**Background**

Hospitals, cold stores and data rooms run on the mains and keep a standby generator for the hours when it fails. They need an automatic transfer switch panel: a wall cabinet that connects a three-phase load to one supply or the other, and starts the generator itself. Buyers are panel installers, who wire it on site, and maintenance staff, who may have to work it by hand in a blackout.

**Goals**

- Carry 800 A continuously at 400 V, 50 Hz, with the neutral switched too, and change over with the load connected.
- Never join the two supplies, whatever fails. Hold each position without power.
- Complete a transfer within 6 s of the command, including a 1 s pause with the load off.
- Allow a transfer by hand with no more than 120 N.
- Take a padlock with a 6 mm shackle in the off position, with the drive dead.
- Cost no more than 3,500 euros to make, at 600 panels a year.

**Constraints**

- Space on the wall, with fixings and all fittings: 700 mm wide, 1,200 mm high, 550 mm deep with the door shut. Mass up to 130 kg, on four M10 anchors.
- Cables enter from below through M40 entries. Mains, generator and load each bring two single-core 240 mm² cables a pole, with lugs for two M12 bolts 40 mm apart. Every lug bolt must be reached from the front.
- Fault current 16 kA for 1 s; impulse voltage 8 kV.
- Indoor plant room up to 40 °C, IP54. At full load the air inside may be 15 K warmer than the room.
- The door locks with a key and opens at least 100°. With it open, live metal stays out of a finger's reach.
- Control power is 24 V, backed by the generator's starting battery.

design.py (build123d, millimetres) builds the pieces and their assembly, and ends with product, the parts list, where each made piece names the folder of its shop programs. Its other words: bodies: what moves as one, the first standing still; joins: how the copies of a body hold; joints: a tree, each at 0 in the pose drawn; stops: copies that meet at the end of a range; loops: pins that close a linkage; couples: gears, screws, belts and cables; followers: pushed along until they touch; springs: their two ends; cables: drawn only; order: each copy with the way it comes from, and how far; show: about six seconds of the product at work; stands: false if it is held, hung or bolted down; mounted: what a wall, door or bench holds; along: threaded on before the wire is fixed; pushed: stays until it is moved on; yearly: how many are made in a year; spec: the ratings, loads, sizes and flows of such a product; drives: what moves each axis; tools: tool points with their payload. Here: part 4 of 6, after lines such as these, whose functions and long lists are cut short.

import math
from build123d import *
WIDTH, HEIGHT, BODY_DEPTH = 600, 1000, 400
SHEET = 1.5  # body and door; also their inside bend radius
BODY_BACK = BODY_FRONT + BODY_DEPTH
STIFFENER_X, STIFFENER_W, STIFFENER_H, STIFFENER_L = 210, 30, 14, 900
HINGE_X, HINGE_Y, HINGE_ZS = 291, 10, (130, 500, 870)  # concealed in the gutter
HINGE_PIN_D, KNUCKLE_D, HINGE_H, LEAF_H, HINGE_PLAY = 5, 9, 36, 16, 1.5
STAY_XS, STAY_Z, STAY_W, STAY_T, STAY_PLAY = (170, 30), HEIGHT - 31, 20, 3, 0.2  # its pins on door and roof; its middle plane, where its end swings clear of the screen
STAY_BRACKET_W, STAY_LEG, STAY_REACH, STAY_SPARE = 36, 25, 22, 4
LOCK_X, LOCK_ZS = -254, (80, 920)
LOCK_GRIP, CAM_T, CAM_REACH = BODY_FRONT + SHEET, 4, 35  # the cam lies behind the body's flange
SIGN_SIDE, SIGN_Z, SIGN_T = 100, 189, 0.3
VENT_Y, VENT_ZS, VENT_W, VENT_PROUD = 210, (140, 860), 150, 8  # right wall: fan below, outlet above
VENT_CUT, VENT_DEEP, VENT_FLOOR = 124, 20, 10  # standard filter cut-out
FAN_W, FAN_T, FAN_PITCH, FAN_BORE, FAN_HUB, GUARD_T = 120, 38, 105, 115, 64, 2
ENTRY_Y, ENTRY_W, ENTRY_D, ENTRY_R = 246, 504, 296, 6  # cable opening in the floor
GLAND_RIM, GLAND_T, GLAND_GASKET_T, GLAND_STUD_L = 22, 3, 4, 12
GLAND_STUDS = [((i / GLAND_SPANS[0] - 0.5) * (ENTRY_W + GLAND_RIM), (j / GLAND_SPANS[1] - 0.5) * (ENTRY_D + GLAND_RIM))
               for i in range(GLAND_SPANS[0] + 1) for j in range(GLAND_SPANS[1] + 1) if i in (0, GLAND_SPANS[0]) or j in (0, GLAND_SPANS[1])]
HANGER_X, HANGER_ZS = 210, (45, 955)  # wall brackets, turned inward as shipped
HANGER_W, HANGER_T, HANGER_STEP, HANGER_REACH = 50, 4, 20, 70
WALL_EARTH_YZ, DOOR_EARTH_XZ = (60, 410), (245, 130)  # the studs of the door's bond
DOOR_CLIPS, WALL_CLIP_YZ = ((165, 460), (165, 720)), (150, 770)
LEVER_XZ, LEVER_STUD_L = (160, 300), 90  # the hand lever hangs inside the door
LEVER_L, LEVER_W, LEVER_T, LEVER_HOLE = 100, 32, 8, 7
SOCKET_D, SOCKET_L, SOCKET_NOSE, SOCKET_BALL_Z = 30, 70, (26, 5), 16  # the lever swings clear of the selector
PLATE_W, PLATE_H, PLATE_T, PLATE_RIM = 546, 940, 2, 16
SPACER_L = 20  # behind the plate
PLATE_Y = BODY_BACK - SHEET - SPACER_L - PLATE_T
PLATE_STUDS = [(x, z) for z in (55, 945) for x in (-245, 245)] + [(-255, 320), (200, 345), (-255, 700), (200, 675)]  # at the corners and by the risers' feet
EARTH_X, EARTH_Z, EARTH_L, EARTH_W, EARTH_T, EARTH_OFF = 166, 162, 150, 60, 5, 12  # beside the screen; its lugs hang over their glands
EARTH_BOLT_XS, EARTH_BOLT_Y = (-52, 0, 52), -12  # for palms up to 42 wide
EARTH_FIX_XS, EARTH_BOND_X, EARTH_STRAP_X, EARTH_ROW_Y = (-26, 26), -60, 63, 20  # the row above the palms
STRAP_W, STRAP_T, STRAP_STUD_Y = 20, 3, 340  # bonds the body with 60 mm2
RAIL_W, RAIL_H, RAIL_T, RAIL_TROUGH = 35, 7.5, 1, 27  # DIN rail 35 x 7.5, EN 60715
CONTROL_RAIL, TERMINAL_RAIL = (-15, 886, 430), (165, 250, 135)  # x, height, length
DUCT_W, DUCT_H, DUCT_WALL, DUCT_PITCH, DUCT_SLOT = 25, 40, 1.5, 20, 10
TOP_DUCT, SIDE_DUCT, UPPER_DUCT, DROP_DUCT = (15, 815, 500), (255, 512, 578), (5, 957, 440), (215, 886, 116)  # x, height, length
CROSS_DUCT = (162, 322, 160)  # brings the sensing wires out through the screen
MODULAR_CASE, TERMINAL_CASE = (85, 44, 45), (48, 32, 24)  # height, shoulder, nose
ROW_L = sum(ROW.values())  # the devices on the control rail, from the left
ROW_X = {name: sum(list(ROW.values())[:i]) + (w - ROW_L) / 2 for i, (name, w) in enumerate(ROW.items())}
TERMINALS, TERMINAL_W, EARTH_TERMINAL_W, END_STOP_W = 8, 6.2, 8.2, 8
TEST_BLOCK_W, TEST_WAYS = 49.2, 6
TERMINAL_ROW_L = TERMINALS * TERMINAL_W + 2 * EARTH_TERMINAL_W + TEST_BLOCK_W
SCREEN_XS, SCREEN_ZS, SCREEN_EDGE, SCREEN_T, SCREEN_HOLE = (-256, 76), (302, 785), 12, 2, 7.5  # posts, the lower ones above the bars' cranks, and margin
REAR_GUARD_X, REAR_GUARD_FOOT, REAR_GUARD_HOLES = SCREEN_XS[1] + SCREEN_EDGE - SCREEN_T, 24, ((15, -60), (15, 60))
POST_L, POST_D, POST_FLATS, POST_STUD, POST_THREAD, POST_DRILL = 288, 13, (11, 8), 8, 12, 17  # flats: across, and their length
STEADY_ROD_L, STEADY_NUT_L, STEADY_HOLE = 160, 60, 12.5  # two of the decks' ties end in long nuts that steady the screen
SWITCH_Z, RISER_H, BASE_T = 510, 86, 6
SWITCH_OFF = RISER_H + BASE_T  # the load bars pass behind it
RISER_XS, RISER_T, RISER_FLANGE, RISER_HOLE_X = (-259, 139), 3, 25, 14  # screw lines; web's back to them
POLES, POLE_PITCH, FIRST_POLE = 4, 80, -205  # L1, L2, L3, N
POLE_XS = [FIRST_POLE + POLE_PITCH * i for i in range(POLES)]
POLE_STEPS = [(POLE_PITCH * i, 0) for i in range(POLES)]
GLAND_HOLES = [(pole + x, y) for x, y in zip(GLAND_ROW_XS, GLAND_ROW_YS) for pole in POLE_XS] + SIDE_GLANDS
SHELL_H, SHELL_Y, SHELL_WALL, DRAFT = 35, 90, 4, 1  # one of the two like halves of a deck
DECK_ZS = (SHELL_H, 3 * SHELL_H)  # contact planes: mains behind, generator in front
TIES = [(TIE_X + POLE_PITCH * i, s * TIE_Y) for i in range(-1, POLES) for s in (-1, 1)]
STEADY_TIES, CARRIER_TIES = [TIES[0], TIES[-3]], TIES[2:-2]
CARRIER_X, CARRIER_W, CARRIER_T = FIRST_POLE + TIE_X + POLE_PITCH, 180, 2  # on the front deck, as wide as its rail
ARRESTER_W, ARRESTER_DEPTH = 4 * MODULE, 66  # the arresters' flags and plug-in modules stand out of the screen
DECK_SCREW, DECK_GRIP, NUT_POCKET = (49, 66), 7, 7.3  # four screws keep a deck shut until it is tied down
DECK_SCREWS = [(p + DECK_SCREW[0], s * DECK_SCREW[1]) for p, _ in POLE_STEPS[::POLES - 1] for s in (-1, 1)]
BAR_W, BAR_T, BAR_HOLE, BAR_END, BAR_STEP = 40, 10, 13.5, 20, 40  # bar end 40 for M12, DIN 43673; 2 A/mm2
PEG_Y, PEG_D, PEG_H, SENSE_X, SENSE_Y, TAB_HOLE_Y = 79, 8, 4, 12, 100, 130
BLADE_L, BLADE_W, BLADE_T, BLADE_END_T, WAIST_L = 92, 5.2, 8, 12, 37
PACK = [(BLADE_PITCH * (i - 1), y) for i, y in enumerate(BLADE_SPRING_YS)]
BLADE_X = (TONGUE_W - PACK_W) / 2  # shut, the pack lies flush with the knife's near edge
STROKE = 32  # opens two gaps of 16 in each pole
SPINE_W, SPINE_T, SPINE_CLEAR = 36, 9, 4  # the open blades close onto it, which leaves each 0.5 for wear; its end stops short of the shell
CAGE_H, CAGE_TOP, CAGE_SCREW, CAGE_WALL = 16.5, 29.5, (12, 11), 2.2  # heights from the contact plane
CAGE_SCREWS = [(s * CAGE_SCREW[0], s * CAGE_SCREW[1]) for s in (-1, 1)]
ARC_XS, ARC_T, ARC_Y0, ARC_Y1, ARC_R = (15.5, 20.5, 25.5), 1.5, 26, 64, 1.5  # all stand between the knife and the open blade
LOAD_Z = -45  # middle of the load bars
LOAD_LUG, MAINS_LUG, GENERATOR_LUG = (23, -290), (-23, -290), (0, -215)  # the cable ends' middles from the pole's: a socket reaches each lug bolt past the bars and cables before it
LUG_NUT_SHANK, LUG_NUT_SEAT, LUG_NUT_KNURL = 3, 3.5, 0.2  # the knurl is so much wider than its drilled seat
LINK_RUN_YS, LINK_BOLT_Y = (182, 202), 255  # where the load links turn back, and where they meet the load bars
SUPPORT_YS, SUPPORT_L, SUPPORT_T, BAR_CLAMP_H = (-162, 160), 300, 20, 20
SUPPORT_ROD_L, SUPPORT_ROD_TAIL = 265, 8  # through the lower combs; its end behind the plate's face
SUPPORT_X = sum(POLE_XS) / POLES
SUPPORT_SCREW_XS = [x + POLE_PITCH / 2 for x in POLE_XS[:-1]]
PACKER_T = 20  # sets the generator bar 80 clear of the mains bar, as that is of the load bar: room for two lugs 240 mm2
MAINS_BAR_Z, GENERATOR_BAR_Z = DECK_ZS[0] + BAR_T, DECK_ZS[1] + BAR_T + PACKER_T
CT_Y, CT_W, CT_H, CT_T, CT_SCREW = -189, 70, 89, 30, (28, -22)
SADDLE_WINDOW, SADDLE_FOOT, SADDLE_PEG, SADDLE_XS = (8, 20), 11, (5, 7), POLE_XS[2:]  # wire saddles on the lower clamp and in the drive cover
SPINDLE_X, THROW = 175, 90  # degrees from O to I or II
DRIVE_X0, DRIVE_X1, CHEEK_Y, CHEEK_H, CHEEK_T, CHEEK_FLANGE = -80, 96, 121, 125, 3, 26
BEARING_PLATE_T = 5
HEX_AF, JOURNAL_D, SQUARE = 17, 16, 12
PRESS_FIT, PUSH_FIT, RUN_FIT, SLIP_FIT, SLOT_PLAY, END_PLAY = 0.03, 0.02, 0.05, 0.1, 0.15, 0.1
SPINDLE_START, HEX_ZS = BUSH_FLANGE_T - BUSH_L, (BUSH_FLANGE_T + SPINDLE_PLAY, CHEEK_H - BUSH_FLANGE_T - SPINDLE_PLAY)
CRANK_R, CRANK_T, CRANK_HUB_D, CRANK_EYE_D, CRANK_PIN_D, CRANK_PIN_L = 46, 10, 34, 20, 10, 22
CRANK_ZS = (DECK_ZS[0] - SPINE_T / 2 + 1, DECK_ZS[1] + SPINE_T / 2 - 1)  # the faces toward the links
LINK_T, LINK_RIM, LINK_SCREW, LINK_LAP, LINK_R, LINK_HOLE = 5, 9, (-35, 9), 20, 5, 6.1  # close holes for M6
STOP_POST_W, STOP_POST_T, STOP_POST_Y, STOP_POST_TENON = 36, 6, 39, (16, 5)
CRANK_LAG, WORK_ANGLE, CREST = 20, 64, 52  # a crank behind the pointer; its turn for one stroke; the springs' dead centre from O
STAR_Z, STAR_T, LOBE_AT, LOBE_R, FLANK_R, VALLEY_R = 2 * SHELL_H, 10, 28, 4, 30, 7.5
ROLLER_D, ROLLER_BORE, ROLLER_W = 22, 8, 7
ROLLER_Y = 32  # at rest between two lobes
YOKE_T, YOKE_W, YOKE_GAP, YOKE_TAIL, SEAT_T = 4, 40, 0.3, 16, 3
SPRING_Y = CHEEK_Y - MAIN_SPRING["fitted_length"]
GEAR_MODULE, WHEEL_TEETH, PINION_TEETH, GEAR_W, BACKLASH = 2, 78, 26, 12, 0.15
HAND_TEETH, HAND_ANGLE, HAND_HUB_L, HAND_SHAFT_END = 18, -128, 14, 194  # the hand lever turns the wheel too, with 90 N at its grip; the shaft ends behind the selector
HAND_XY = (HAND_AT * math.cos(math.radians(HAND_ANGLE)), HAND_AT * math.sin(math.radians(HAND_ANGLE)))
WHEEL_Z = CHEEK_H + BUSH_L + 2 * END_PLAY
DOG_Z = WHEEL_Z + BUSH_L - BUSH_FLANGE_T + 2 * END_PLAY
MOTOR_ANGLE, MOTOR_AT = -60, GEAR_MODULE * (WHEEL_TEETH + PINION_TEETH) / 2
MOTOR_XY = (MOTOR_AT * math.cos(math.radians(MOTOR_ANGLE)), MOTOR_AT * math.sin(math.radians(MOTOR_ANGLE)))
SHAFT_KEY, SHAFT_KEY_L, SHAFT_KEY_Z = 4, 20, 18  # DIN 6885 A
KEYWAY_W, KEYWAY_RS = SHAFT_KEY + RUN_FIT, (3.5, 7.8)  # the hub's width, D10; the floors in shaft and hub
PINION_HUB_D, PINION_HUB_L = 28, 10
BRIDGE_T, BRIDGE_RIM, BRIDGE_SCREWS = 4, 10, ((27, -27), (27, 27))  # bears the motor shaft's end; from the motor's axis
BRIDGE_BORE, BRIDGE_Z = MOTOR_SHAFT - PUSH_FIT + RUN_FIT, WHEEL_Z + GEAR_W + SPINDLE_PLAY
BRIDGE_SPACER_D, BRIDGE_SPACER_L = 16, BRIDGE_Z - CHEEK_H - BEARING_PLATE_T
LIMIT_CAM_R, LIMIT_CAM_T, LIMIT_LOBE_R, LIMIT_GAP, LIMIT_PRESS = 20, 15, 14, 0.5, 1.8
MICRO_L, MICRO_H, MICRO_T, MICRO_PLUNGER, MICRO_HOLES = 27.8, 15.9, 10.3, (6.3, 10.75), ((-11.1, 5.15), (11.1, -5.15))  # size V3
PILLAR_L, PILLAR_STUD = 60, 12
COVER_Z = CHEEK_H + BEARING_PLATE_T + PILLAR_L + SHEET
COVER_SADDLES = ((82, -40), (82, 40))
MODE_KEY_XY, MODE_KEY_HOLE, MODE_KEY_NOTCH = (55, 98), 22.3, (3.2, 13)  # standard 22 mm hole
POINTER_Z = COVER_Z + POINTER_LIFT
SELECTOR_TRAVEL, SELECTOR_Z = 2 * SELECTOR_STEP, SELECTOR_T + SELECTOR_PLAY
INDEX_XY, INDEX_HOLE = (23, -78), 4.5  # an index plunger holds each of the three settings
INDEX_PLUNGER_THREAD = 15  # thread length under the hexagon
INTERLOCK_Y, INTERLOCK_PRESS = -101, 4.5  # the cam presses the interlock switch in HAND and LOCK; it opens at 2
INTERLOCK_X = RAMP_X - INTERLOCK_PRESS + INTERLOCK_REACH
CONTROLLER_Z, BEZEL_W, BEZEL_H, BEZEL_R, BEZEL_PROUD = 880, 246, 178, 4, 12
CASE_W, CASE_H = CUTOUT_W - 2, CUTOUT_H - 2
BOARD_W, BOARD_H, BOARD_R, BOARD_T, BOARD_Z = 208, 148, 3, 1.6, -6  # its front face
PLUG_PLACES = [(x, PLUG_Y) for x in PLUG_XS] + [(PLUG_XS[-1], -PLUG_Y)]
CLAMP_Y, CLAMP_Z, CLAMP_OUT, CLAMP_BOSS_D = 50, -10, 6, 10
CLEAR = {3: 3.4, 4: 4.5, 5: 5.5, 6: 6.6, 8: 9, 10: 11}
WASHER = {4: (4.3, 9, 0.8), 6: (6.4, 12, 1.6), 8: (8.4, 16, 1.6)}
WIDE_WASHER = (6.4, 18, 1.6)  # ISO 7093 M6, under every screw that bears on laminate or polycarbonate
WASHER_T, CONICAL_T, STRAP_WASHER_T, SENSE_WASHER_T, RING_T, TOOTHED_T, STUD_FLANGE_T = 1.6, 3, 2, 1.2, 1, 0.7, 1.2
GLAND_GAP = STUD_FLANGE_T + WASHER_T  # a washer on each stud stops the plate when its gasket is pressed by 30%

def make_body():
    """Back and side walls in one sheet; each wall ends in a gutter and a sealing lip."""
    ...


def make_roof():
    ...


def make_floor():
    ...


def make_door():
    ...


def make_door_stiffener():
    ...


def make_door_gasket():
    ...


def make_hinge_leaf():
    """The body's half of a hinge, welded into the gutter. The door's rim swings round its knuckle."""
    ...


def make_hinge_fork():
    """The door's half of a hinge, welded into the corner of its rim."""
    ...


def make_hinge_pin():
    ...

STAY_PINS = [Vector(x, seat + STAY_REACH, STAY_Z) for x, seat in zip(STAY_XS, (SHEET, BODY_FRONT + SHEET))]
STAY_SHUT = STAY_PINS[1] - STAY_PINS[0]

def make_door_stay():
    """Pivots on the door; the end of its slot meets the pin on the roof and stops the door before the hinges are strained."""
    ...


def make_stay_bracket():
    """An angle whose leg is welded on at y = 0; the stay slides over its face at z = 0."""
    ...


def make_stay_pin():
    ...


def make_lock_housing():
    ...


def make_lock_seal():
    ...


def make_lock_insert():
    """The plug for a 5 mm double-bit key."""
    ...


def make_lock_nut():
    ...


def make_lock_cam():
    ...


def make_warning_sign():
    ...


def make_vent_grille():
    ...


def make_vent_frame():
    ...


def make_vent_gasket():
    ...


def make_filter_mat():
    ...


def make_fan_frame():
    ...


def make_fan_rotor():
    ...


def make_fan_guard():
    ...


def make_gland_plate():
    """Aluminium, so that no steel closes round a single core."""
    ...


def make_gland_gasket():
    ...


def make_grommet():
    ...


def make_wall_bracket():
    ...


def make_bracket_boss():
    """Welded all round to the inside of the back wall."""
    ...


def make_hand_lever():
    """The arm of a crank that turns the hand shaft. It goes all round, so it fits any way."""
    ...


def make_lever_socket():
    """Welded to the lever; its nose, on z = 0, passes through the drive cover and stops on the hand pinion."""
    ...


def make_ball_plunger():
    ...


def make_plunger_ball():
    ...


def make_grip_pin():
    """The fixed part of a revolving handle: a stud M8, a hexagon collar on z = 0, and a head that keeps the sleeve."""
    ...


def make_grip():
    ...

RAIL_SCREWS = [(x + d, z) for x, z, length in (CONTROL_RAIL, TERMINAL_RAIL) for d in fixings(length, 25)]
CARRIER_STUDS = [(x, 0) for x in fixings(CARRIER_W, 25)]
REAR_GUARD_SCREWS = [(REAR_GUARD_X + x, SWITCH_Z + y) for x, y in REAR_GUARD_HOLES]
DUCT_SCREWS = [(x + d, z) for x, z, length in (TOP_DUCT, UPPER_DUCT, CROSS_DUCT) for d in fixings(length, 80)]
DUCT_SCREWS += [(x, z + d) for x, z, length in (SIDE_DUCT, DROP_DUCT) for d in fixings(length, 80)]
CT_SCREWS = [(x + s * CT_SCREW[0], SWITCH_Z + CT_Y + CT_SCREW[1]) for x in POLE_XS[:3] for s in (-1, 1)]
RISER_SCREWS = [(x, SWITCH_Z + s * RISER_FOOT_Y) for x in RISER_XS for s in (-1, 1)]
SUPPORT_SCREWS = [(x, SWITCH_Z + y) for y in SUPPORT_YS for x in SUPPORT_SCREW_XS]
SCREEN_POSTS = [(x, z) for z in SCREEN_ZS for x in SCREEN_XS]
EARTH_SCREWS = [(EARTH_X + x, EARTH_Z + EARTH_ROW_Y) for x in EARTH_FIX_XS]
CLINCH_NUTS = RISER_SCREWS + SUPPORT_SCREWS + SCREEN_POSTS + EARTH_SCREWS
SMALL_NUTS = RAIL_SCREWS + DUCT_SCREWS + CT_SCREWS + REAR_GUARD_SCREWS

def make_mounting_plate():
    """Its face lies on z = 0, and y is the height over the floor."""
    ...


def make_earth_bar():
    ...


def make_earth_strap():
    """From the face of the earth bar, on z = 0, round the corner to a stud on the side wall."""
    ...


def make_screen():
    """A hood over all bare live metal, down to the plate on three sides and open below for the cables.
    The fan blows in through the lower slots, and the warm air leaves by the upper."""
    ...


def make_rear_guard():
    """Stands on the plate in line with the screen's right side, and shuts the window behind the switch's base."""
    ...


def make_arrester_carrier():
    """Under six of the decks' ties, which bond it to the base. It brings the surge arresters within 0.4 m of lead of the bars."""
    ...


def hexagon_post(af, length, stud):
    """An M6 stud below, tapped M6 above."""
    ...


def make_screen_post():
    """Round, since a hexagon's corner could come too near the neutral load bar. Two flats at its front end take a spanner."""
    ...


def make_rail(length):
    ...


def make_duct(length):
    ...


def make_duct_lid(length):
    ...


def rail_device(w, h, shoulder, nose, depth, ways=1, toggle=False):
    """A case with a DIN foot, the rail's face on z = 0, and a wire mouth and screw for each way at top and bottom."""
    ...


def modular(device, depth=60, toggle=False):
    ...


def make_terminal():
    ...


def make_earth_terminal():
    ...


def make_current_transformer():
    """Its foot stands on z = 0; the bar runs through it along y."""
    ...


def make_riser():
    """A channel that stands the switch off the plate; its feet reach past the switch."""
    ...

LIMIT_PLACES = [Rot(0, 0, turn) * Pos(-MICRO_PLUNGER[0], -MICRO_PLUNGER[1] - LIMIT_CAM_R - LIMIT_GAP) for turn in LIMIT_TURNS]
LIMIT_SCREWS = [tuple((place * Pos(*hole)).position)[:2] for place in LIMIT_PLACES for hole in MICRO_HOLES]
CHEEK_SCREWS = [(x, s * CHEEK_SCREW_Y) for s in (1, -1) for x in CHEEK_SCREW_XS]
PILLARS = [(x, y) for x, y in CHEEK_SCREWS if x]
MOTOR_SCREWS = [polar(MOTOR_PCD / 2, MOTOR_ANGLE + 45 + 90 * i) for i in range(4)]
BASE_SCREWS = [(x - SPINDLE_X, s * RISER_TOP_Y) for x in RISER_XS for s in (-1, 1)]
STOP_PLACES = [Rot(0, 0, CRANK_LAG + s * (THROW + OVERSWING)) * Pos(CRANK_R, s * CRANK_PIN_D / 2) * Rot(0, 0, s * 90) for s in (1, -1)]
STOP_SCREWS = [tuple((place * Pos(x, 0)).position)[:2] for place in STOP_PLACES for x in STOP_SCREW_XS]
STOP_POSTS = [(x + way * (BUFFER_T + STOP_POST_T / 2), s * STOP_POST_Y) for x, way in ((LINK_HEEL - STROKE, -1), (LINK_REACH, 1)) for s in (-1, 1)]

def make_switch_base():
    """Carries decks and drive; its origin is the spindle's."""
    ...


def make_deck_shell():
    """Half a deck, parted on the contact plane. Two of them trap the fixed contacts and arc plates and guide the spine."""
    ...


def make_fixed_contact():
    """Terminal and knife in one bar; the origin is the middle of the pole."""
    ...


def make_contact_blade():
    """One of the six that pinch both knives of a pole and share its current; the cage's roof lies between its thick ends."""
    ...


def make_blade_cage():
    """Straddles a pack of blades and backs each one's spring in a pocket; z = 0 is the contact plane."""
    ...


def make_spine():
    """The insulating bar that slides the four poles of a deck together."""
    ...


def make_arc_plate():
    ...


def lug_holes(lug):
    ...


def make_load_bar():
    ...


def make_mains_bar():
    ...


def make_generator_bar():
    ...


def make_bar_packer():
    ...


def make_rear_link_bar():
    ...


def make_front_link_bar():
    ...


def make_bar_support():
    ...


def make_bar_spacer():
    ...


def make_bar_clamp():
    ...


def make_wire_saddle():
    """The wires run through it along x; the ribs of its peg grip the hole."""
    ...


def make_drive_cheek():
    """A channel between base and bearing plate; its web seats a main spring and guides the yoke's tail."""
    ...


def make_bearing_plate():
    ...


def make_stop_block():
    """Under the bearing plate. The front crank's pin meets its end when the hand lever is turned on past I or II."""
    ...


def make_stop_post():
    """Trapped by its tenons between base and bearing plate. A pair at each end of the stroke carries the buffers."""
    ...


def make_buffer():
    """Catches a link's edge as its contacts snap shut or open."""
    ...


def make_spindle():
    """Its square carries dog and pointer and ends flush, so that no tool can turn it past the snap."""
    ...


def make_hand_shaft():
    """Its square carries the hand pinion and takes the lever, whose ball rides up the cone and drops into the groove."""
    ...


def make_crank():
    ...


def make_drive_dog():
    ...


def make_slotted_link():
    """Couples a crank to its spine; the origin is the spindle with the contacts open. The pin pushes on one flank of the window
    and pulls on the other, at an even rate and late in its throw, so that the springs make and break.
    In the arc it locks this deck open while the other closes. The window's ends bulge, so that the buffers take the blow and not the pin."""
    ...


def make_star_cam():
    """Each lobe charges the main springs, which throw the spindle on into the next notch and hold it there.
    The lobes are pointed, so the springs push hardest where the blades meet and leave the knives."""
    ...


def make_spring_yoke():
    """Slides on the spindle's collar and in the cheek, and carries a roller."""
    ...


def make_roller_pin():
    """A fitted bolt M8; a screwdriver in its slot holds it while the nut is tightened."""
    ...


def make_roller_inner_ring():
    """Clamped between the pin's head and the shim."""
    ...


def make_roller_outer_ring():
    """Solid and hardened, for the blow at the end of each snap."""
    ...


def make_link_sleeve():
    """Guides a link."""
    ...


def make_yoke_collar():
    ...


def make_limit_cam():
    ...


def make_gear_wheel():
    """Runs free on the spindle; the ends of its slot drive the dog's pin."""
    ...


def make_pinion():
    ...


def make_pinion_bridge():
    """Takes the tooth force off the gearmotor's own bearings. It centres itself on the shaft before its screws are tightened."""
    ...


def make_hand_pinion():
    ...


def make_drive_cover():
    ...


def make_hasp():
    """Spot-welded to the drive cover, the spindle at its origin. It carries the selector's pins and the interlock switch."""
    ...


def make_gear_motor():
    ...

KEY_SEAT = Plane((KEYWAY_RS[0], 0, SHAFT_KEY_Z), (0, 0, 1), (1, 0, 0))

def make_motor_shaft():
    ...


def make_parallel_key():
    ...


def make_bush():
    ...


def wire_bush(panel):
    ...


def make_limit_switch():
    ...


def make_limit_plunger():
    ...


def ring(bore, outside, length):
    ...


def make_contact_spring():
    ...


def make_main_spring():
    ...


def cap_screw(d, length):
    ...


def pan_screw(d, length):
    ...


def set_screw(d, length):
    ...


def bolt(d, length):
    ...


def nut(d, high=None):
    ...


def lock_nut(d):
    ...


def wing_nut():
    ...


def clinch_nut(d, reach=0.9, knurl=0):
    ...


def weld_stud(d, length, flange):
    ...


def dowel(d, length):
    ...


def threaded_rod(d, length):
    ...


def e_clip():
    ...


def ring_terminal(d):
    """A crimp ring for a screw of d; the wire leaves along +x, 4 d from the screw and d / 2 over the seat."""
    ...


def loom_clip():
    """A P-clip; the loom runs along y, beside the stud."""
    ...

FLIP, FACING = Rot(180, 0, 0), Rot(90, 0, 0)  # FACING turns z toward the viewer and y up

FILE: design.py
PLATE = Pos(0, PLATE_Y, 0) * FACING
BACK_WALL = Pos(0, BODY_BACK - SHEET, 0) * FACING
SWITCH = PLATE * Pos(0, SWITCH_Z, SWITCH_OFF)
DRIVE = SWITCH * Pos(SPINDLE_X, 0, 0)
SPINDLE = DRIVE * Rot(0, 0, THROW)
POINTER = SPINDLE * Pos(0, 0, POINTER_Z) * Rot(0, 0, 90)
MOTOR = DRIVE * Pos(*MOTOR_XY, CHEEK_H)
PINION = DRIVE * Pos(*MOTOR_XY, WHEEL_Z) * Rot(0, 0, MOTOR_ANGLE)
BRIDGE = DRIVE * Pos(*MOTOR_XY, BRIDGE_Z)
HAND = DRIVE * Pos(*HAND_XY) * Rot(0, 0, MOTOR_ANGLE + (HAND_ANGLE - MOTOR_ANGLE) * (1 + WHEEL_TEETH / HAND_TEETH))  # in mesh with the wheel
POSTS = [DRIVE * Plane((x, y, 0), (0, -math.copysign(1, x), 0), (-x, 0, 0)).location for x, y in STOP_POSTS]
COVER = DRIVE * Pos(0, 0, COVER_Z)
SELECTOR = COVER * Pos(0, 0, SELECTOR_Z)
INDEX = SELECTOR * Pos(*INDEX_XY, INDEX_PLUNGER_THREAD)
INTERLOCK = COVER * Pos(INTERLOCK_X, INTERLOCK_Y, -SHEET) * FLIP * Rot(0, 0, 90)
MODE_KEY = COVER * Pos(*MODE_KEY_XY)
CONTROLLER = FACING * Pos(0, CONTROLLER_Z, 0)
ENTRY = Pos(0, ENTRY_Y, SHEET)
HINGES = [Pos(HINGE_X, HINGE_Y, z) for z in HINGE_ZS]
STAY = Pos(STAY_PINS[0]) * Rot(0, 0, math.degrees(math.atan2(STAY_SHUT.Y, STAY_SHUT.X)))
STAY_SEATS = [Pos(pin) * Rot(0, turn, 0) * Pos(0, 0, -STAY_T / 2 - STAY_PLAY) for pin, turn in zip(STAY_PINS, (0, 180))]
LOCKS = [FACING * Pos(LOCK_X, z, 0) for z in LOCK_ZS]
VENTS = [Plane.YZ.offset(WIDTH / 2).location * Pos(VENT_Y, z, 0) for z in VENT_ZS]
FAN = VENTS[0] * Pos(0, 0, -VENT_DEEP - FAN_T)
FAN_SCREWS = [(i * FAN_PITCH / 2, j * FAN_PITCH / 2) for i in (-1, 1) for j in (-1, 1)]
HANGERS = [BACK_WALL * Pos(s * HANGER_X, z, 0) * Rot(0, 0, turn) for z, turn in zip(HANGER_ZS, (180, 0)) for s in (-1, 1)]
SUNK = Pos(0, 0, -STUD_FLANGE_T)  # from a stud's flange down to its sheet
RIGHT_WALL = Plane.YZ.offset(WIDTH / 2 - SHEET - STUD_FLANGE_T).location
DOOR_BACK = FACING * Pos(0, 0, -SHEET - STUD_FLANGE_T)
LEVER = DOOR_BACK * Pos(*LEVER_XZ) * FLIP * Rot(0, 0, 180)
GRIP = LEVER * Pos(0, -LEVER_L, SOCKET_L + LEVER_T)
PLUNGER = LEVER * Pos(SQUARE / 2 + SLIP_FIT, 0, SOCKET_BALL_Z) * Rot(0, -90, 0)
EARTH_STUDS = [RIGHT_WALL * Pos(*WALL_EARTH_YZ, 0) * FLIP * Rot(0, 0, 90), DOOR_BACK * Pos(*DOOR_EARTH_XZ) * FLIP * Rot(0, 0, -90)]
LOOM_STUDS = [RIGHT_WALL * Pos(*WALL_CLIP_YZ) * FLIP * Rot(0, 0, 90)] + [DOOR_BACK * Pos(*xz) * FLIP * Rot(0, 0, 180) for xz in DOOR_CLIPS]
EARTH_BAR = PLATE * Pos(EARTH_X, EARTH_Z, EARTH_OFF)
EARTH_BOND = EARTH_BAR * Pos(EARTH_BOND_X, EARTH_ROW_Y, EARTH_T) * Rot(0, 0, 30)
STRAP, STRAP_SEAT = EARTH_BAR * Pos(EARTH_STRAP_X, EARTH_ROW_Y, EARTH_T), RIGHT_WALL * Pos(STRAP_STUD_Y, EARTH_Z + EARTH_ROW_Y) * FLIP
DECKS = [SWITCH * Pos(FIRST_POLE, 0, z) for z in DECK_ZS]
CARRIER = SWITCH * Pos(CARRIER_X, 0, DECK_ZS[1] + SHELL_H)
TIE_SEATS = {tie: DECKS[1] * Pos(*tie, SHELL_H + CARRIER_T * (tie in CARRIER_TIES)) for tie in TIES}
SLIDERS = [DECKS[0], DECKS[1] * Pos(STROKE, 0, 0)]
BREAKS = [deck * Pos(*step) * side for deck in DECKS for step in POLE_STEPS for side in (Pos(), FLIP)]
BLADES = [slider * Pos(BLADE_X, 0) * Pos(*step) * side for slider in SLIDERS for side in (Pos(), FLIP) for step in POLE_STEPS]
CAGE_SEATS = [pack * Pos(x, y, CAGE_H) for pack in BLADES for x, y in CAGE_SCREWS]
LINKS = [DRIVE * Pos(-STROKE, 0, DECK_ZS[0]) * FLIP, DRIVE * Pos(0, 0, DECK_ZS[1])]
LINK_SEATS = [link * Pos(LINK_SCREW[0], s * LINK_SCREW[1]) for link in LINKS for s in (-1, 1)]
HALVES = [DRIVE * Pos(0, 0, STAR_Z) * side for side in (FLIP, Pos())]  # the drive is alike behind and before the star cam
CRANKS = [SPINDLE * Pos(0, 0, z) * side * Rot(0, 0, -CRANK_LAG) for z, side in zip(CRANK_ZS, (Pos(), FLIP))]
YOKE_Z = STAR_T / 2 + YOKE_GAP
SHIM_T = 1.5

ROLLER_Z = YOKE_Z - SHIM_T - ROLLER_W
SENSE_TAPS = [SWITCH * Pos(x + SENSE_X, -SENSE_Y, z + BAR_T / 2) * Rot(0, 0, 180) for z in DECK_ZS for x in POLE_XS]
SUPPORTS = [PLATE * Pos(SUPPORT_X, SWITCH_Z + y, 0) for y in SUPPORT_YS]
CLAMP_SEATS = (SWITCH_OFF + GENERATOR_BAR_Z, SWITCH_OFF + LOAD_Z)
SUPPORT_SEATS = [PLATE * Pos(x, SWITCH_Z + y, z + BAR_CLAMP_H) for y, z in zip(SUPPORT_YS, CLAMP_SEATS) for x in SUPPORT_SCREW_XS]
SADDLES = [SUPPORTS[0] * Pos(x - SUPPORT_X, 0, CLAMP_SEATS[0] + BAR_CLAMP_H) for x in SADDLE_XS] + [COVER * Pos(*xy, -SHEET) * FLIP * Rot(0, 0, 90) for xy in COVER_SADDLES]
SCREEN_SEATS = [PLATE * Pos(x, z, POST_L + SCREEN_T) for x, z in SCREEN_POSTS]
TOP_RAIL, LOW_RAIL = (PLATE * Pos(x, z, RAIL_H) for x, z, _ in (CONTROL_RAIL, TERMINAL_RAIL))
SURGE_RAIL = CARRIER * Pos(0, 0, CARRIER_T + RAIL_H)
DUCTS = [PLATE * Pos(*duct[:2]) * Rot(0, 0, turn) for duct, turn in ((TOP_DUCT, 0), (SIDE_DUCT, 90), (UPPER_DUCT, 0), (DROP_DUCT, 90), (CROSS_DUCT, 0))]
TERMINAL_XS, TEST_BLOCK_X = [TERMINAL_W * (i + 0.5) - TERMINAL_ROW_L / 2 for i in range(TERMINALS)], (TERMINAL_ROW_L - TEST_BLOCK_W) / 2
EARTH_TERMINAL_XS = [TERMINALS * TERMINAL_W + EARTH_TERMINAL_W * (i + 0.5) - TERMINAL_ROW_L / 2 for i in range(2)]
ARRESTER_XS, ARRESTER_EARTH_XS = [s * ARRESTER_W / 2 for s in (-1, 1)], [s * (ARRESTER_W + EARTH_TERMINAL_W / 2) for s in (-1, 1)]
DEVICES = {name: TOP_RAIL * Pos(x, 0) for name, x in ROW_X.items()}
END_STOPS = [rail * Pos(s * (row + END_STOP_W) / 2, 0)
             for rail, row in ((TOP_RAIL, ROW_L), (LOW_RAIL, TERMINAL_ROW_L), (SURGE_RAIL, 2 * (EARTH_TERMINAL_W + ARRESTER_W))) for s in (-1, 1)]
CLAMPS = [CONTROLLER * Rot(0, 0, turn) * Pos(CASE_W / 2, s * CLAMP_Y, CLAMP_Z) for turn in (0, 180) for s in (-1, 1)]
PLUGS = [CONTROLLER * Pos(*place, BOARD_Z - BOARD_T) * FLIP for place in PLUG_PLACES]
CABLE_ENDS = {"load": (*LOAD_LUG, LOAD_Z), "mains": (*MAINS_LUG, MAINS_BAR_Z), "generator": (*GENERATOR_LUG, GENERATOR_BAR_Z)}
LUG_SEATS = [SWITCH * Pos(pole + x, y, z + BAR_T / 2) for *lug, z in CABLE_ENDS.values() for pole in POLE_XS for x, y in lug_holes(lug)]

# Bolted bar joints: the bolt, the face under its head, with z toward the head, and the grip.
BAR_BOLTS = {"Lug bolt": 40, "Bar bolt": 40, "Packer bolt": 60, "Stack bolt": 50}  # a lug bolt has room for two palms of 7
BAR_JOINTS = {
    "mains bar": [("Bar bolt", SWITCH * Pos(x, -TAB_HOLE_Y, DECK_ZS[0] - BAR_T / 2) * FLIP, 2 * BAR_T) for x in POLE_XS],
    "rear link": [("Bar bolt", SWITCH * Pos(x, TAB_HOLE_Y, DECK_ZS[0] - BAR_T / 2) * FLIP, 2 * BAR_T) for x in POLE_XS],
    "generator bar": [("Packer bolt", SWITCH * Pos(x, -TAB_HOLE_Y, DECK_ZS[1] - BAR_T / 2) * FLIP, 2 * BAR_T + PACKER_T) for x in POLE_XS],
    "front link": [("Bar bolt", SWITCH * Pos(x, TAB_HOLE_Y, DECK_ZS[1] - BAR_T / 2) * FLIP, 2 * BAR_T) for x in POLE_XS],
    "earth": [("Bar bolt", EARTH_BAR * Pos(x, EARTH_BOLT_Y) * FLIP, EARTH_T) for x in EARTH_BOLT_XS],
    "stack": [("Stack bolt", SWITCH * Pos(x, LINK_BOLT_Y, LOAD_Z + 2.5 * BAR_T), 3 * BAR_T) for x in POLE_XS],
}
BOLTED = [(row, *joint) for row, joints in BAR_JOINTS.items() for joint in joints]


def at(frame, places, z=0):
    return [frame * Pos(x, y, z) for x, y in places]


def each(piece, frames, shift=Pos()):
    return [frame * shift * piece for frame in frames]


def bar_bolts(name):
    return each(bolt(12, BAR_BOLTS[name]), [seat for _, kind, seat, _ in BOLTED if kind == name], Pos(0, 0, CONICAL_T))


if __name__ == "__main__":
    wall_stud = weld_stud(6, 16, 16)
    assembly = Compound(children=[
        make_body(),  # Body-1
        Pos(0, 0, HEIGHT) * Rot(0, 180, 0) * make_roof(),  # Roof-1
        make_floor(),  # Floor-1
        *each(make_hinge_leaf(), HINGES, Pos(0, 0, HINGE_PLAY / 2)),  # Hinge leaf
        *each(make_hinge_fork(), HINGES),  # Hinge fork
        *each(make_hinge_pin(), HINGES, Pos(0, 0, HINGE_H / 2)),  # Hinge pin
        *each(e_clip(), HINGES, Pos(0, 0, -HINGE_H / 2 - END_PLAY) * FLIP),  # Hinge clip
        STAY * Pos(0, 0, -STAY_T / 2) * make_door_stay(),  # Door stay-1
        *each(make_stay_bracket(), STAY_SEATS, Pos(0, -STAY_REACH)),  # Stay bracket
        *each(make_stay_pin(), STAY_SEATS),  # Stay pin
        *each(lock_nut(6), STAY_SEATS, Pos(0, 0, -STAY_T) * FLIP),  # Stay nut
        FACING * Pos(0, HEIGHT / 2, 0) * make_door(),  # Door-1
        *each(make_door_stiffener(), at(FACING, [(s * STIFFENER_X, HEIGHT / 2) for s in (-1, 1)], -SHEET), FLIP),  # Door stiffener
        FACING * Pos(0, HEIGHT / 2, -SHEET) * FLIP * make_door_gasket(),  # Door gasket-1
        FACING * Pos(0, SIGN_Z, 0) * make_warning_sign(),  # Warning sign-1
        *each(make_lock_housing(), LOCKS),  # Lock housing
        *each(make_lock_seal(), LOCKS),  # Lock seal
        *each(make_lock_insert(), LOCKS),  # Lock insert
        *each(make_lock_nut(), LOCKS, Pos(0, 0, -SHEET) * FLIP),  # Lock nut
        *each(make_lock_cam(), LOCKS, Pos(0, 0, -LOCK_GRIP)),  # Lock cam
        *each(pan_screw(5, 8), LOCKS, Pos(0, 0, -LOCK_GRIP - CAM_T) * FLIP),  # Lock screw
        *each(make_vent_frame(), VENTS),  # Vent frame
        *each(make_vent_gasket(), VENTS),  # Vent gasket
        *each(make_filter_mat(), VENTS, Pos(0, 0, 2)),  # Filter mat
        *each(make_vent_grille(), VENTS),  # Vent grille
        FAN * make_fan_frame(),  # Fan frame-1
        FAN * make_fan_rotor(),  # Fan rotor-1
        FAN * FLIP * make_fan_guard(),  # Fan guard-1
        *each(cap_screw(4, 50), at(FAN, FAN_SCREWS, -GUARD_T), FLIP),  # Fan screw
        *each(weld_stud(6, GLAND_STUD_L, 7.5), at(ENTRY, GLAND_STUDS)),  # Gland stud
        *each(ring(*WASHER[6]), at(ENTRY, GLAND_STUDS, STUD_FLANGE_T)),  # Gland washer
        ENTRY * make_gland_gasket(),  # Gland gasket-1
        ENTRY * Pos(0, 0, GLAND_GAP) * make_gland_plate(),  # Gland plate-1
        *each(make_grommet(), at(ENTRY, GLAND_HOLES, GLAND_GAP)),  # Grommet
        *each(nut(6), at(ENTRY, GLAND_STUDS, GLAND_GAP + GLAND_T)),  # Gland nut
        *each(make_wall_bracket(), HANGERS, Pos(0, 0, -SHEET) * FLIP),  # Wall bracket
        *each(bolt(8, 16), HANGERS, Pos(0, 0, -SHEET - HANGER_T) * FLIP),  # Bracket bolt
        *each(make_bracket_boss(), HANGERS),  # Bracket boss
        *each(wall_stud, EARTH_STUDS, SUNK),  # Earth stud
        *each(ring_terminal(6), [*EARTH_STUDS, EARTH_BOND]),  # Earth ring
        *each(ring(6.4, 11, TOOTHED_T), [*EARTH_STUDS, EARTH_BOND], Pos(0, 0, RING_T)),  # Toothed washer
        *each(nut(6), EARTH_STUDS, Pos(0, 0, RING_T + TOOTHED_T)),  # Earth nut
        *each(wall_stud, LOOM_STUDS, SUNK),  # Loom stud
        *each(loom_clip(), LOOM_STUDS),  # Loom clip
        *each(nut(6), LOOM_STUDS, Pos(0, 0, 3)),  # Loom nut
        LEVER * SUNK * weld_stud(6, LEVER_STUD_L, 16),  # Lever stud-1
        LEVER * make_lever_socket(),  # Lever socket-1
        LEVER * Pos(0, 0, SOCKET_L) * make_hand_lever(),  # Hand lever-1
        PLUNGER * make_ball_plunger(),  # Ball plunger-1
        PLUNGER * make_plunger_ball(),  # Plunger ball-1
        GRIP * make_grip_pin(),  # Grip pin-1
        GRIP * make_grip(),  # Grip-1
        LEVER * Pos(0, 0, SOCKET_L + LEVER_T) * wing_nut(),  # Wing nut-1
        *each(weld_stud(8, 40, 20), at(BACK_WALL, PLATE_STUDS)),  # Plate stud
        *each(ring(CLEAR[8], 20, SPACER_L - STUD_FLANGE_T), at(BACK_WALL, PLATE_STUDS, STUD_FLANGE_T)),  # Plate spacer
        PLATE * make_mounting_plate(),  # Mounting plate-1
        *each(ring(*WASHER[8]), at(PLATE, PLATE_STUDS)),  # Plate washer
        *each(nut(8), at(PLATE, PLATE_STUDS, WASHER_T)),  # Plate nut
        *each(clinch_nut(6), at(PLATE, CLINCH_NUTS, -PLATE_T), FLIP),  # Clinch nut
        *each(clinch_nut(4), at(PLATE, SMALL_NUTS, -PLATE_T), FLIP),  # Small clinch nut
        *each(ring(CLEAR[6], 16, EARTH_OFF), at(PLATE, EARTH_SCREWS)),  # Earth spacer
        EARTH_BAR * make_earth_bar(),  # Earth bar-1
        *each(cap_screw(6, 25), at(PLATE, EARTH_SCREWS, EARTH_OFF + EARTH_T)),  # Earth bar screw
        EARTH_BOND * Pos(0, 0, RING_T + TOOTHED_T) * cap_screw(6, 14),  # Bond screw-1
        EARTH_BOND * Pos(0, 0, -EARTH_T) * FLIP * nut(6),  # Bond nut-1
        STRAP * make_earth_strap(),  # Earth strap-1
        STRAP_SEAT * SUNK * weld_stud(8, 16, 20),  # Strap stud-1
        *each(ring(8.4, 18, STRAP_WASHER_T), [STRAP, STRAP_SEAT], Pos(0, 0, STRAP_T)),  # Strap washer
        STRAP * Pos(0, 0, STRAP_T + STRAP_WASHER_T) * bolt(8, 20),  # Strap bolt-1
        STRAP * Pos(0, 0, -EARTH_T) * FLIP * clinch_nut(8),  # Earth bar nut-1
        STRAP_SEAT * Pos(0, 0, STRAP_T + STRAP_WASHER_T) * nut(8),  # Strap nut-1
        *each(make_screen_post(), at(PLATE, SCREEN_POSTS)),  # Screen post
        PLATE * Pos(REAR_GUARD_X, SWITCH_Z) * make_rear_guard(),  # Rear guard-1
        *each(pan_screw(4, 8), at(PLATE, REAR_GUARD_SCREWS, PLATE_T)),  # Guard screw
        PLATE * make_screen(),  # Screen-1
        *each(ring(*WIDE_WASHER), SCREEN_SEATS),  # Screen washer
        *each(pan_screw(6, 12), SCREEN_SEATS, Pos(0, 0, WASHER_T)),  # Screen screw
        TOP_RAIL * Pos(0, 0, -RAIL_H) * make_rail(CONTROL_RAIL[2]),  # Control rail-1
        LOW_RAIL * Pos(0, 0, -RAIL_H) * make_rail(TERMINAL_RAIL[2]),  # Terminal rail-1
        *each(pan_screw(4, 6), at(PLATE, RAIL_SCREWS, RAIL_T)),  # Rail screw
        DUCTS[0] * make_duct(TOP_DUCT[2]),  # Top duct-1
        DUCTS[1] * make_duct(SIDE_DUCT[2]),  # Side duct-1
        DUCTS[2] * make_duct(UPPER_DUCT[2]),  # Upper duct-1
        DUCTS[3] * make_duct(DROP_DUCT[2]),  # Drop duct-1
        DUCTS[4] * make_duct(CROSS_DUCT[2]),  # Cross duct-1
        DUCTS[0] * make_duct_lid(TOP_DUCT[2]),  # Top duct lid-1
        DUCTS[1] * make_duct_lid(SIDE_DUCT[2]),  # Side duct lid-1
        DUCTS[2] * make_duct_lid(UPPER_DUCT[2]),  # Upper duct lid-1
        DUCTS[3] * make_duct_lid(DROP_DUCT[2]),  # Drop duct lid-1
        DUCTS[4] * make_duct_lid(CROSS_DUCT[2]),  # Cross duct lid-1
        *each(pan_screw(4, 6), at(PLATE, DUCT_SCREWS, DUCT_WALL)),  # Duct screw
        *each(modular("mains", 68, toggle=True), [DEVICES["mains"], DEVICES["generator"]]),  # Control breaker
        DEVICES["battery"] * modular("battery", 68, toggle=True),  # Battery breaker-1
        DEVICES["diode"] * modular("diode"),  # Battery diode-1
        DEVICES["motor"] * modular("motor", 68, toggle=True),  # Motor breaker-1
        *each(modular("mains supply", 55), [DEVICES["mains supply"], DEVICES["generator supply"]]),  # Power supply
        *each(modular("to I"), [DEVICES["to I"], DEVICES["to II"]]),  # Motor relay
        DEVICES["thermostat"] * modular("thermostat"),  # Thermostat-1
        *each(make_terminal(), at(LOW_RAIL, [(x, 0) for x in TERMINAL_XS])),  # Terminal
        *each(make_earth_terminal(), [rail * Pos(x, 0) for rail, xs in ((LOW_RAIL, EARTH_TERMINAL_XS), (SURGE_RAIL, ARRESTER_EARTH_XS)) for x in xs]),  # Earth terminal
        LOW_RAIL * Pos(TEST_BLOCK_X, 0) * rail_device(TEST_BLOCK_W, *TERMINAL_CASE, 42, TEST_WAYS),  # Shorting block-1
        CARRIER * make_arrester_carrier(),  # Arrester carrier-1
        *each(dowel(4, 8), at(CARRIER, CARRIER_STUDS)),  # Carrier stud
        SURGE_RAIL * Pos(0, 0, -RAIL_H) * make_rail(CARRIER_W),  # Arrester rail-1
        *each(ring(*WASHER[4]), at(CARRIER, CARRIER_STUDS, CARRIER_T + RAIL_T)),  # Carrier washer
        *each(nut(4), at(CARRIER, CARRIER_STUDS, CARRIER_T + RAIL_T + WASHER[4][2])),  # Carrier nut
        *each(rail_device(ARRESTER_W, *MODULAR_CASE, ARRESTER_DEPTH, POLES), at(SURGE_RAIL, [(x, 0) for x in ARRESTER_XS])),  # Surge arrester
        *each(rail_device(END_STOP_W, 45, 20, 20, 30, 0), END_STOPS),  # End stop
        *each(make_current_transformer(), at(PLATE, [(x, SWITCH_Z + CT_Y) for x in POLE_XS[:3]])),  # Current transformer
        *each(pan_screw(4, 8), at(PLATE, CT_SCREWS, 3)),  # Transformer screw
        *each(make_bar_support(), SUPPORTS),  # Bar support
        *each(make_bar_spacer(), [SUPPORTS[0] * Pos(0, 0, SWITCH_OFF + z) for z in (LOAD_Z, MAINS_BAR_Z)]),  # Bar spacer
        *each(make_bar_clamp(), [support * Pos(0, 0, z) for support, z in zip(SUPPORTS, CLAMP_SEATS)]),  # Bar clamp
        *each(make_wire_saddle(), SADDLES),  # Wire saddle
        *each(ring(*WIDE_WASHER), SUPPORT_SEATS),  # Support washer
        *each(threaded_rod(6, SUPPORT_ROD_L), at(PLATE, SUPPORT_SCREWS[:3], SUPPORT_ROD_L - SUPPORT_ROD_TAIL)),  # Support rod
        *each(nut(6), SUPPORT_SEATS[:3], Pos(0, 0, WASHER_T)),  # Support nut
        *each(cap_screw(6, 80), SUPPORT_SEATS[3:], Pos(0, 0, WASHER_T)),  # Upper support screw
        *each(make_load_bar(), at(SWITCH * Pos(FIRST_POLE, 0), POLE_STEPS, LOAD_Z)),  # Load bar
        *each(make_mains_bar(), at(SWITCH * Pos(FIRST_POLE, 0), POLE_STEPS, MAINS_BAR_Z)),  # Mains bar
        *each(make_generator_bar(), at(SWITCH * Pos(FIRST_POLE, 0), POLE_STEPS, GENERATOR_BAR_Z)),  # Generator bar
        *each(make_bar_packer(), at(DECKS[1] * Pos(0, -TAB_HOLE_Y), POLE_STEPS, BAR_T / 2)),  # Bar packer
        *each(make_rear_link_bar(), at(SWITCH * Pos(FIRST_POLE, 0), POLE_STEPS)),  # Rear link bar
        *each(make_front_link_bar(), at(SWITCH * Pos(FIRST_POLE, 0), POLE_STEPS)),  # Front link bar
        *each(clinch_nut(12, LUG_NUT_SHANK, LUG_NUT_KNURL), LUG_SEATS, Pos(0, 0, -BAR_T) * FLIP),  # Lug nut
        *each(ring(13, 29, CONICAL_T), LUG_SEATS),  # Lug washer
        *each(bolt(12, BAR_BOLTS["Lug bolt"]), LUG_SEATS, Pos(0, 0, CONICAL_T)),  # Lug bolt
        *bar_bolts("Bar bolt"),  # Bar bolt
        *bar_bolts("Packer bolt"),  # Packer bolt
        *bar_bolts("Stack bolt"),  # Stack bolt
        *each(ring(13, 29, CONICAL_T), [seat * Pos(0, 0, z) for *_, seat, grip in BOLTED for z in (0, -grip - CONICAL_T)]),  # Conical washer
        *each(nut(12), [seat * Pos(0, 0, -grip - CONICAL_T) for *_, seat, grip in BOLTED], FLIP),  # Bar nut
        *each(make_riser(), at(PLATE, [(x, SWITCH_Z) for x in RISER_XS])),  # Riser
        *each(clinch_nut(6), at(DRIVE, BASE_SCREWS, -BASE_T - RISER_T), FLIP),  # Riser nut
        *each(cap_screw(6, 10), at(PLATE, RISER_SCREWS, RISER_T)),  # Riser screw
        DRIVE * make_switch_base(),  # Switch base-1
        *each(cap_screw(6, 14), at(DRIVE, BASE_SCREWS)),  # Base screw
        *each(make_deck_shell(), [deck * side for deck in DECKS for side in (Pos(), FLIP)]),  # Deck shell
        *each(cap_screw(4, 20), [seat for deck in DECKS for seat in at(deck, DECK_SCREWS, DECK_GRIP)]),  # Deck screw
        *each(nut(4), [seat for deck in DECKS for seat in at(deck, DECK_SCREWS, -DECK_GRIP)], FLIP * Rot(0, 0, 30)),  # Deck nut
        *each(ring(*WASHER[6]), TIE_SEATS.values()),  # Tie washer
        *each(cap_screw(6, 150), [TIE_SEATS[tie] for tie in TIES if tie not in STEADY_TIES], Pos(0, 0, WASHER_T)),  # Tie screw
        *each(threaded_rod(6, STEADY_ROD_L), at(DECKS[0], STEADY_TIES, STEADY_ROD_L - SHELL_H - BASE_T)),  # Tie rod
        *each(nut(6, STEADY_NUT_L), [TIE_SEATS[tie] for tie in STEADY_TIES], Pos(0, 0, WASHER_T)),  # Steady nut
        *each(make_fixed_contact(), BREAKS),  # Fixed contact
        *each(make_arc_plate(), [place * Pos(x, 0) for place in BREAKS for x in ARC_XS], Rot(0, 90, 0)),  # Arc plate
        *each(ring_terminal(5), SENSE_TAPS),  # Sensing ring
        *each(ring(5.3, 11, SENSE_WASHER_T), SENSE_TAPS, Pos(0, 0, RING_T)),  # Sensing washer
        *each(pan_screw(5, 12), SENSE_TAPS, Pos(0, 0, RING_T + SENSE_WASHER_T)),  # Sensing screw
        *each(make_spine(), SLIDERS),  # Spine
        *each(make_contact_blade(), [pack * Pos(x, 0, BAR_T / 2) for pack in BLADES for x, _ in PACK]),  # Contact blade
        *each(make_contact_spring(), [seat for pack in BLADES for seat in at(pack, PACK, BAR_T / 2 + BLADE_T)]),  # Contact spring
        *each(make_blade_cage(), BLADES),  # Blade cage
        *each(ring(*WASHER[4]), CAGE_SEATS),  # Cage washer
        *each(cap_screw(4, 20), CAGE_SEATS, Pos(0, 0, WASHER[4][2])),  # Cage screw
        *each(make_slotted_link(), LINKS, Pos(0, 0, SPINE_T / 2 + LINK_T) * FLIP),  # Slotted link
        *each(cap_screw(6, 25), LINK_SEATS, Pos(0, 0, SPINE_T / 2 + LINK_T)),  # Link screw
        *each(ring(*WASHER[6]), LINK_SEATS, Pos(0, 0, -SPINE_T / 2) * FLIP),  # Link washer
        *each(lock_nut(6), LINK_SEATS, Pos(0, 0, -SPINE_T / 2 - WASHER_T) * FLIP),  # Link nut
        *each(make_stop_post(), POSTS),  # Stop post
        *each(make_buffer(), [post * Pos(0, z + s * (SPINE_T + LINK_T) / 2, STOP_POST_T / 2) for post in POSTS for z, s in zip(DECK_ZS, (-1, 1))]),  # Buffer
        *each(make_bush(), [DRIVE, DRIVE * Pos(0, 0, CHEEK_H) * FLIP, DRIVE * Pos(0, 0, WHEEL_Z) * FLIP, HAND, HAND * Pos(0, 0, CHEEK_H) * FLIP]),  # Bush
        SPINDLE * make_spindle(),  # Spindle-1
        SPINDLE * Pos(0, 0, HEX_ZS[0]) * make_limit_cam(),  # Limit cam-1
        *each(make_link_sleeve(), CRANKS, Rot(0, 0, CRANK_LAG) * FLIP),  # Link sleeve
        *each(make_crank(), CRANKS),  # Crank
        *each(dowel(CRANK_PIN_D, CRANK_PIN_L), [*CRANKS, SPINDLE * Pos(0, 0, DOG_Z)], Pos(CRANK_R, 0, CRANK_T - CRANK_PIN_L)),  # Crank pin
        *each(make_yoke_collar(), HALVES, Pos(0, 0, STAR_T / 2)),  # Yoke collar
        SPINDLE * Pos(0, 0, STAR_Z) * make_star_cam(),  # Star cam-1
        *each(make_spring_yoke(), HALVES, Pos(0, 0, YOKE_Z)),  # Spring yoke
        *each(make_roller_pin(), HALVES, Pos(0, ROLLER_Y, ROLLER_Z)),  # Roller pin
        *each(make_roller_inner_ring(), HALVES, Pos(0, ROLLER_Y, ROLLER_Z)),  # Roller inner ring

        *each(make_roller_outer_ring(), HALVES, Pos(0, ROLLER_Y, ROLLER_Z + SLOT_PLAY)),  # Roller outer ring
        *each(ring(ROLLER_BORE + SLIP_FIT, 12, SHIM_T), HALVES, Pos(0, ROLLER_Y, YOKE_Z - SHIM_T)),  # Roller shim
        *each(lock_nut(8), HALVES, Pos(0, ROLLER_Y, YOKE_Z + YOKE_T)),  # Roller nut
        *each(ring(17, 30, SEAT_T), HALVES, Pos(0, SPRING_Y, YOKE_Z + YOKE_T / 2) * FACING),  # Spring seat
        *each(make_main_spring(), HALVES, Pos(0, CHEEK_Y, YOKE_Z + YOKE_T / 2) * FACING),  # Main spring
        *each(make_drive_cheek(), [DRIVE * Rot(0, 0, turn) for turn in (180, 0)]),  # Drive cheek
        *each(clinch_nut(6), at(DRIVE, CHEEK_SCREWS, CHEEK_T) + at(DRIVE * Pos(0, 0, CHEEK_H) * FLIP, CHEEK_SCREWS, CHEEK_T)),  # Cheek nut
        *each(cap_screw(6, 14), at(DRIVE, CHEEK_SCREWS, -BASE_T), FLIP),  # Cheek screw
        DRIVE * Pos(0, 0, CHEEK_H) * make_bearing_plate(),  # Bearing plate-1
        *each(make_stop_block(), [DRIVE * place for place in STOP_PLACES], Pos(0, 0, CHEEK_H)),  # Stop block
        *each(cap_screw(6, 12), at(DRIVE, STOP_SCREWS, CHEEK_H + BEARING_PLATE_T)),  # Stop block screw
        *each(cap_screw(6, 14), at(DRIVE, [p for p in CHEEK_SCREWS if p not in PILLARS], CHEEK_H + BEARING_PLATE_T)),  # Bearing plate screw
        *each(hexagon_post(10, PILLAR_L, PILLAR_STUD), at(DRIVE, PILLARS, CHEEK_H + BEARING_PLATE_T)),  # Cover pillar
        DRIVE * Pos(*MODE_KEY_XY) * wire_bush(BASE_T),  # Wire bush-1
        DRIVE * Pos(*MODE_KEY_XY, CHEEK_H + BEARING_PLATE_T) * wire_bush(BEARING_PLATE_T),  # Front wire bush-1
        *each(make_limit_switch(), [DRIVE * place for place in LIMIT_PLACES]),  # Limit switch
        *each(make_limit_plunger(), [DRIVE * place * Pos(0, -press) for place, press in zip(LIMIT_PLACES, (LIMIT_PRESS, 0, 0))]),  # Limit plunger
        *each(cap_screw(3, 14), at(DRIVE, LIMIT_SCREWS, MICRO_T)),  # Limit screw
        MOTOR * make_gear_motor(),  # Gear motor-1
        MOTOR * Rot(0, 0, MOTOR_ANGLE) * make_motor_shaft(),  # Motor shaft-1
        MOTOR * Rot(0, 0, MOTOR_ANGLE) * KEY_SEAT.location * make_parallel_key(),  # Parallel key-1
        *each(cap_screw(5, 14), at(MOTOR, MOTOR_SCREWS, BEARING_PLATE_T)),  # Motor screw
        PINION * make_pinion(),  # Pinion-1
        PINION * Pos(KEYWAY_RS[0] + SHAFT_KEY + 6, 0, -PINION_HUB_L / 2) * Rot(0, 90, 0) * set_screw(5, 6),  # Pinion screw-1
        *each(ring(CLEAR[6], BRIDGE_SPACER_D, BRIDGE_SPACER_L), at(BRIDGE, BRIDGE_SCREWS, -BRIDGE_SPACER_L)),  # Bridge spacer
        BRIDGE * make_pinion_bridge(),  # Pinion bridge-1
        *each(cap_screw(6, 35), at(BRIDGE, BRIDGE_SCREWS, BRIDGE_T)),  # Bridge screw
        SPINDLE * Pos(0, 0, WHEEL_Z) * make_gear_wheel(),  # Gear wheel-1
        SPINDLE * Pos(0, 0, DOG_Z) * make_drive_dog(),  # Drive dog-1
        HAND * make_hand_shaft(),  # Hand shaft-1
        HAND * Pos(0, 0, WHEEL_Z) * make_hand_pinion(),  # Hand pinion-1
        HAND * Pos((SQUARE - RUN_FIT) / 2 + 8, 0, WHEEL_Z + GEAR_W + HAND_HUB_L / 2) * Rot(0, 90, 0) * set_screw(5, 8),  # Hand pinion screw-1
        COVER * make_drive_cover(),  # Drive cover-1
        COVER * make_hasp(),  # Hasp-1
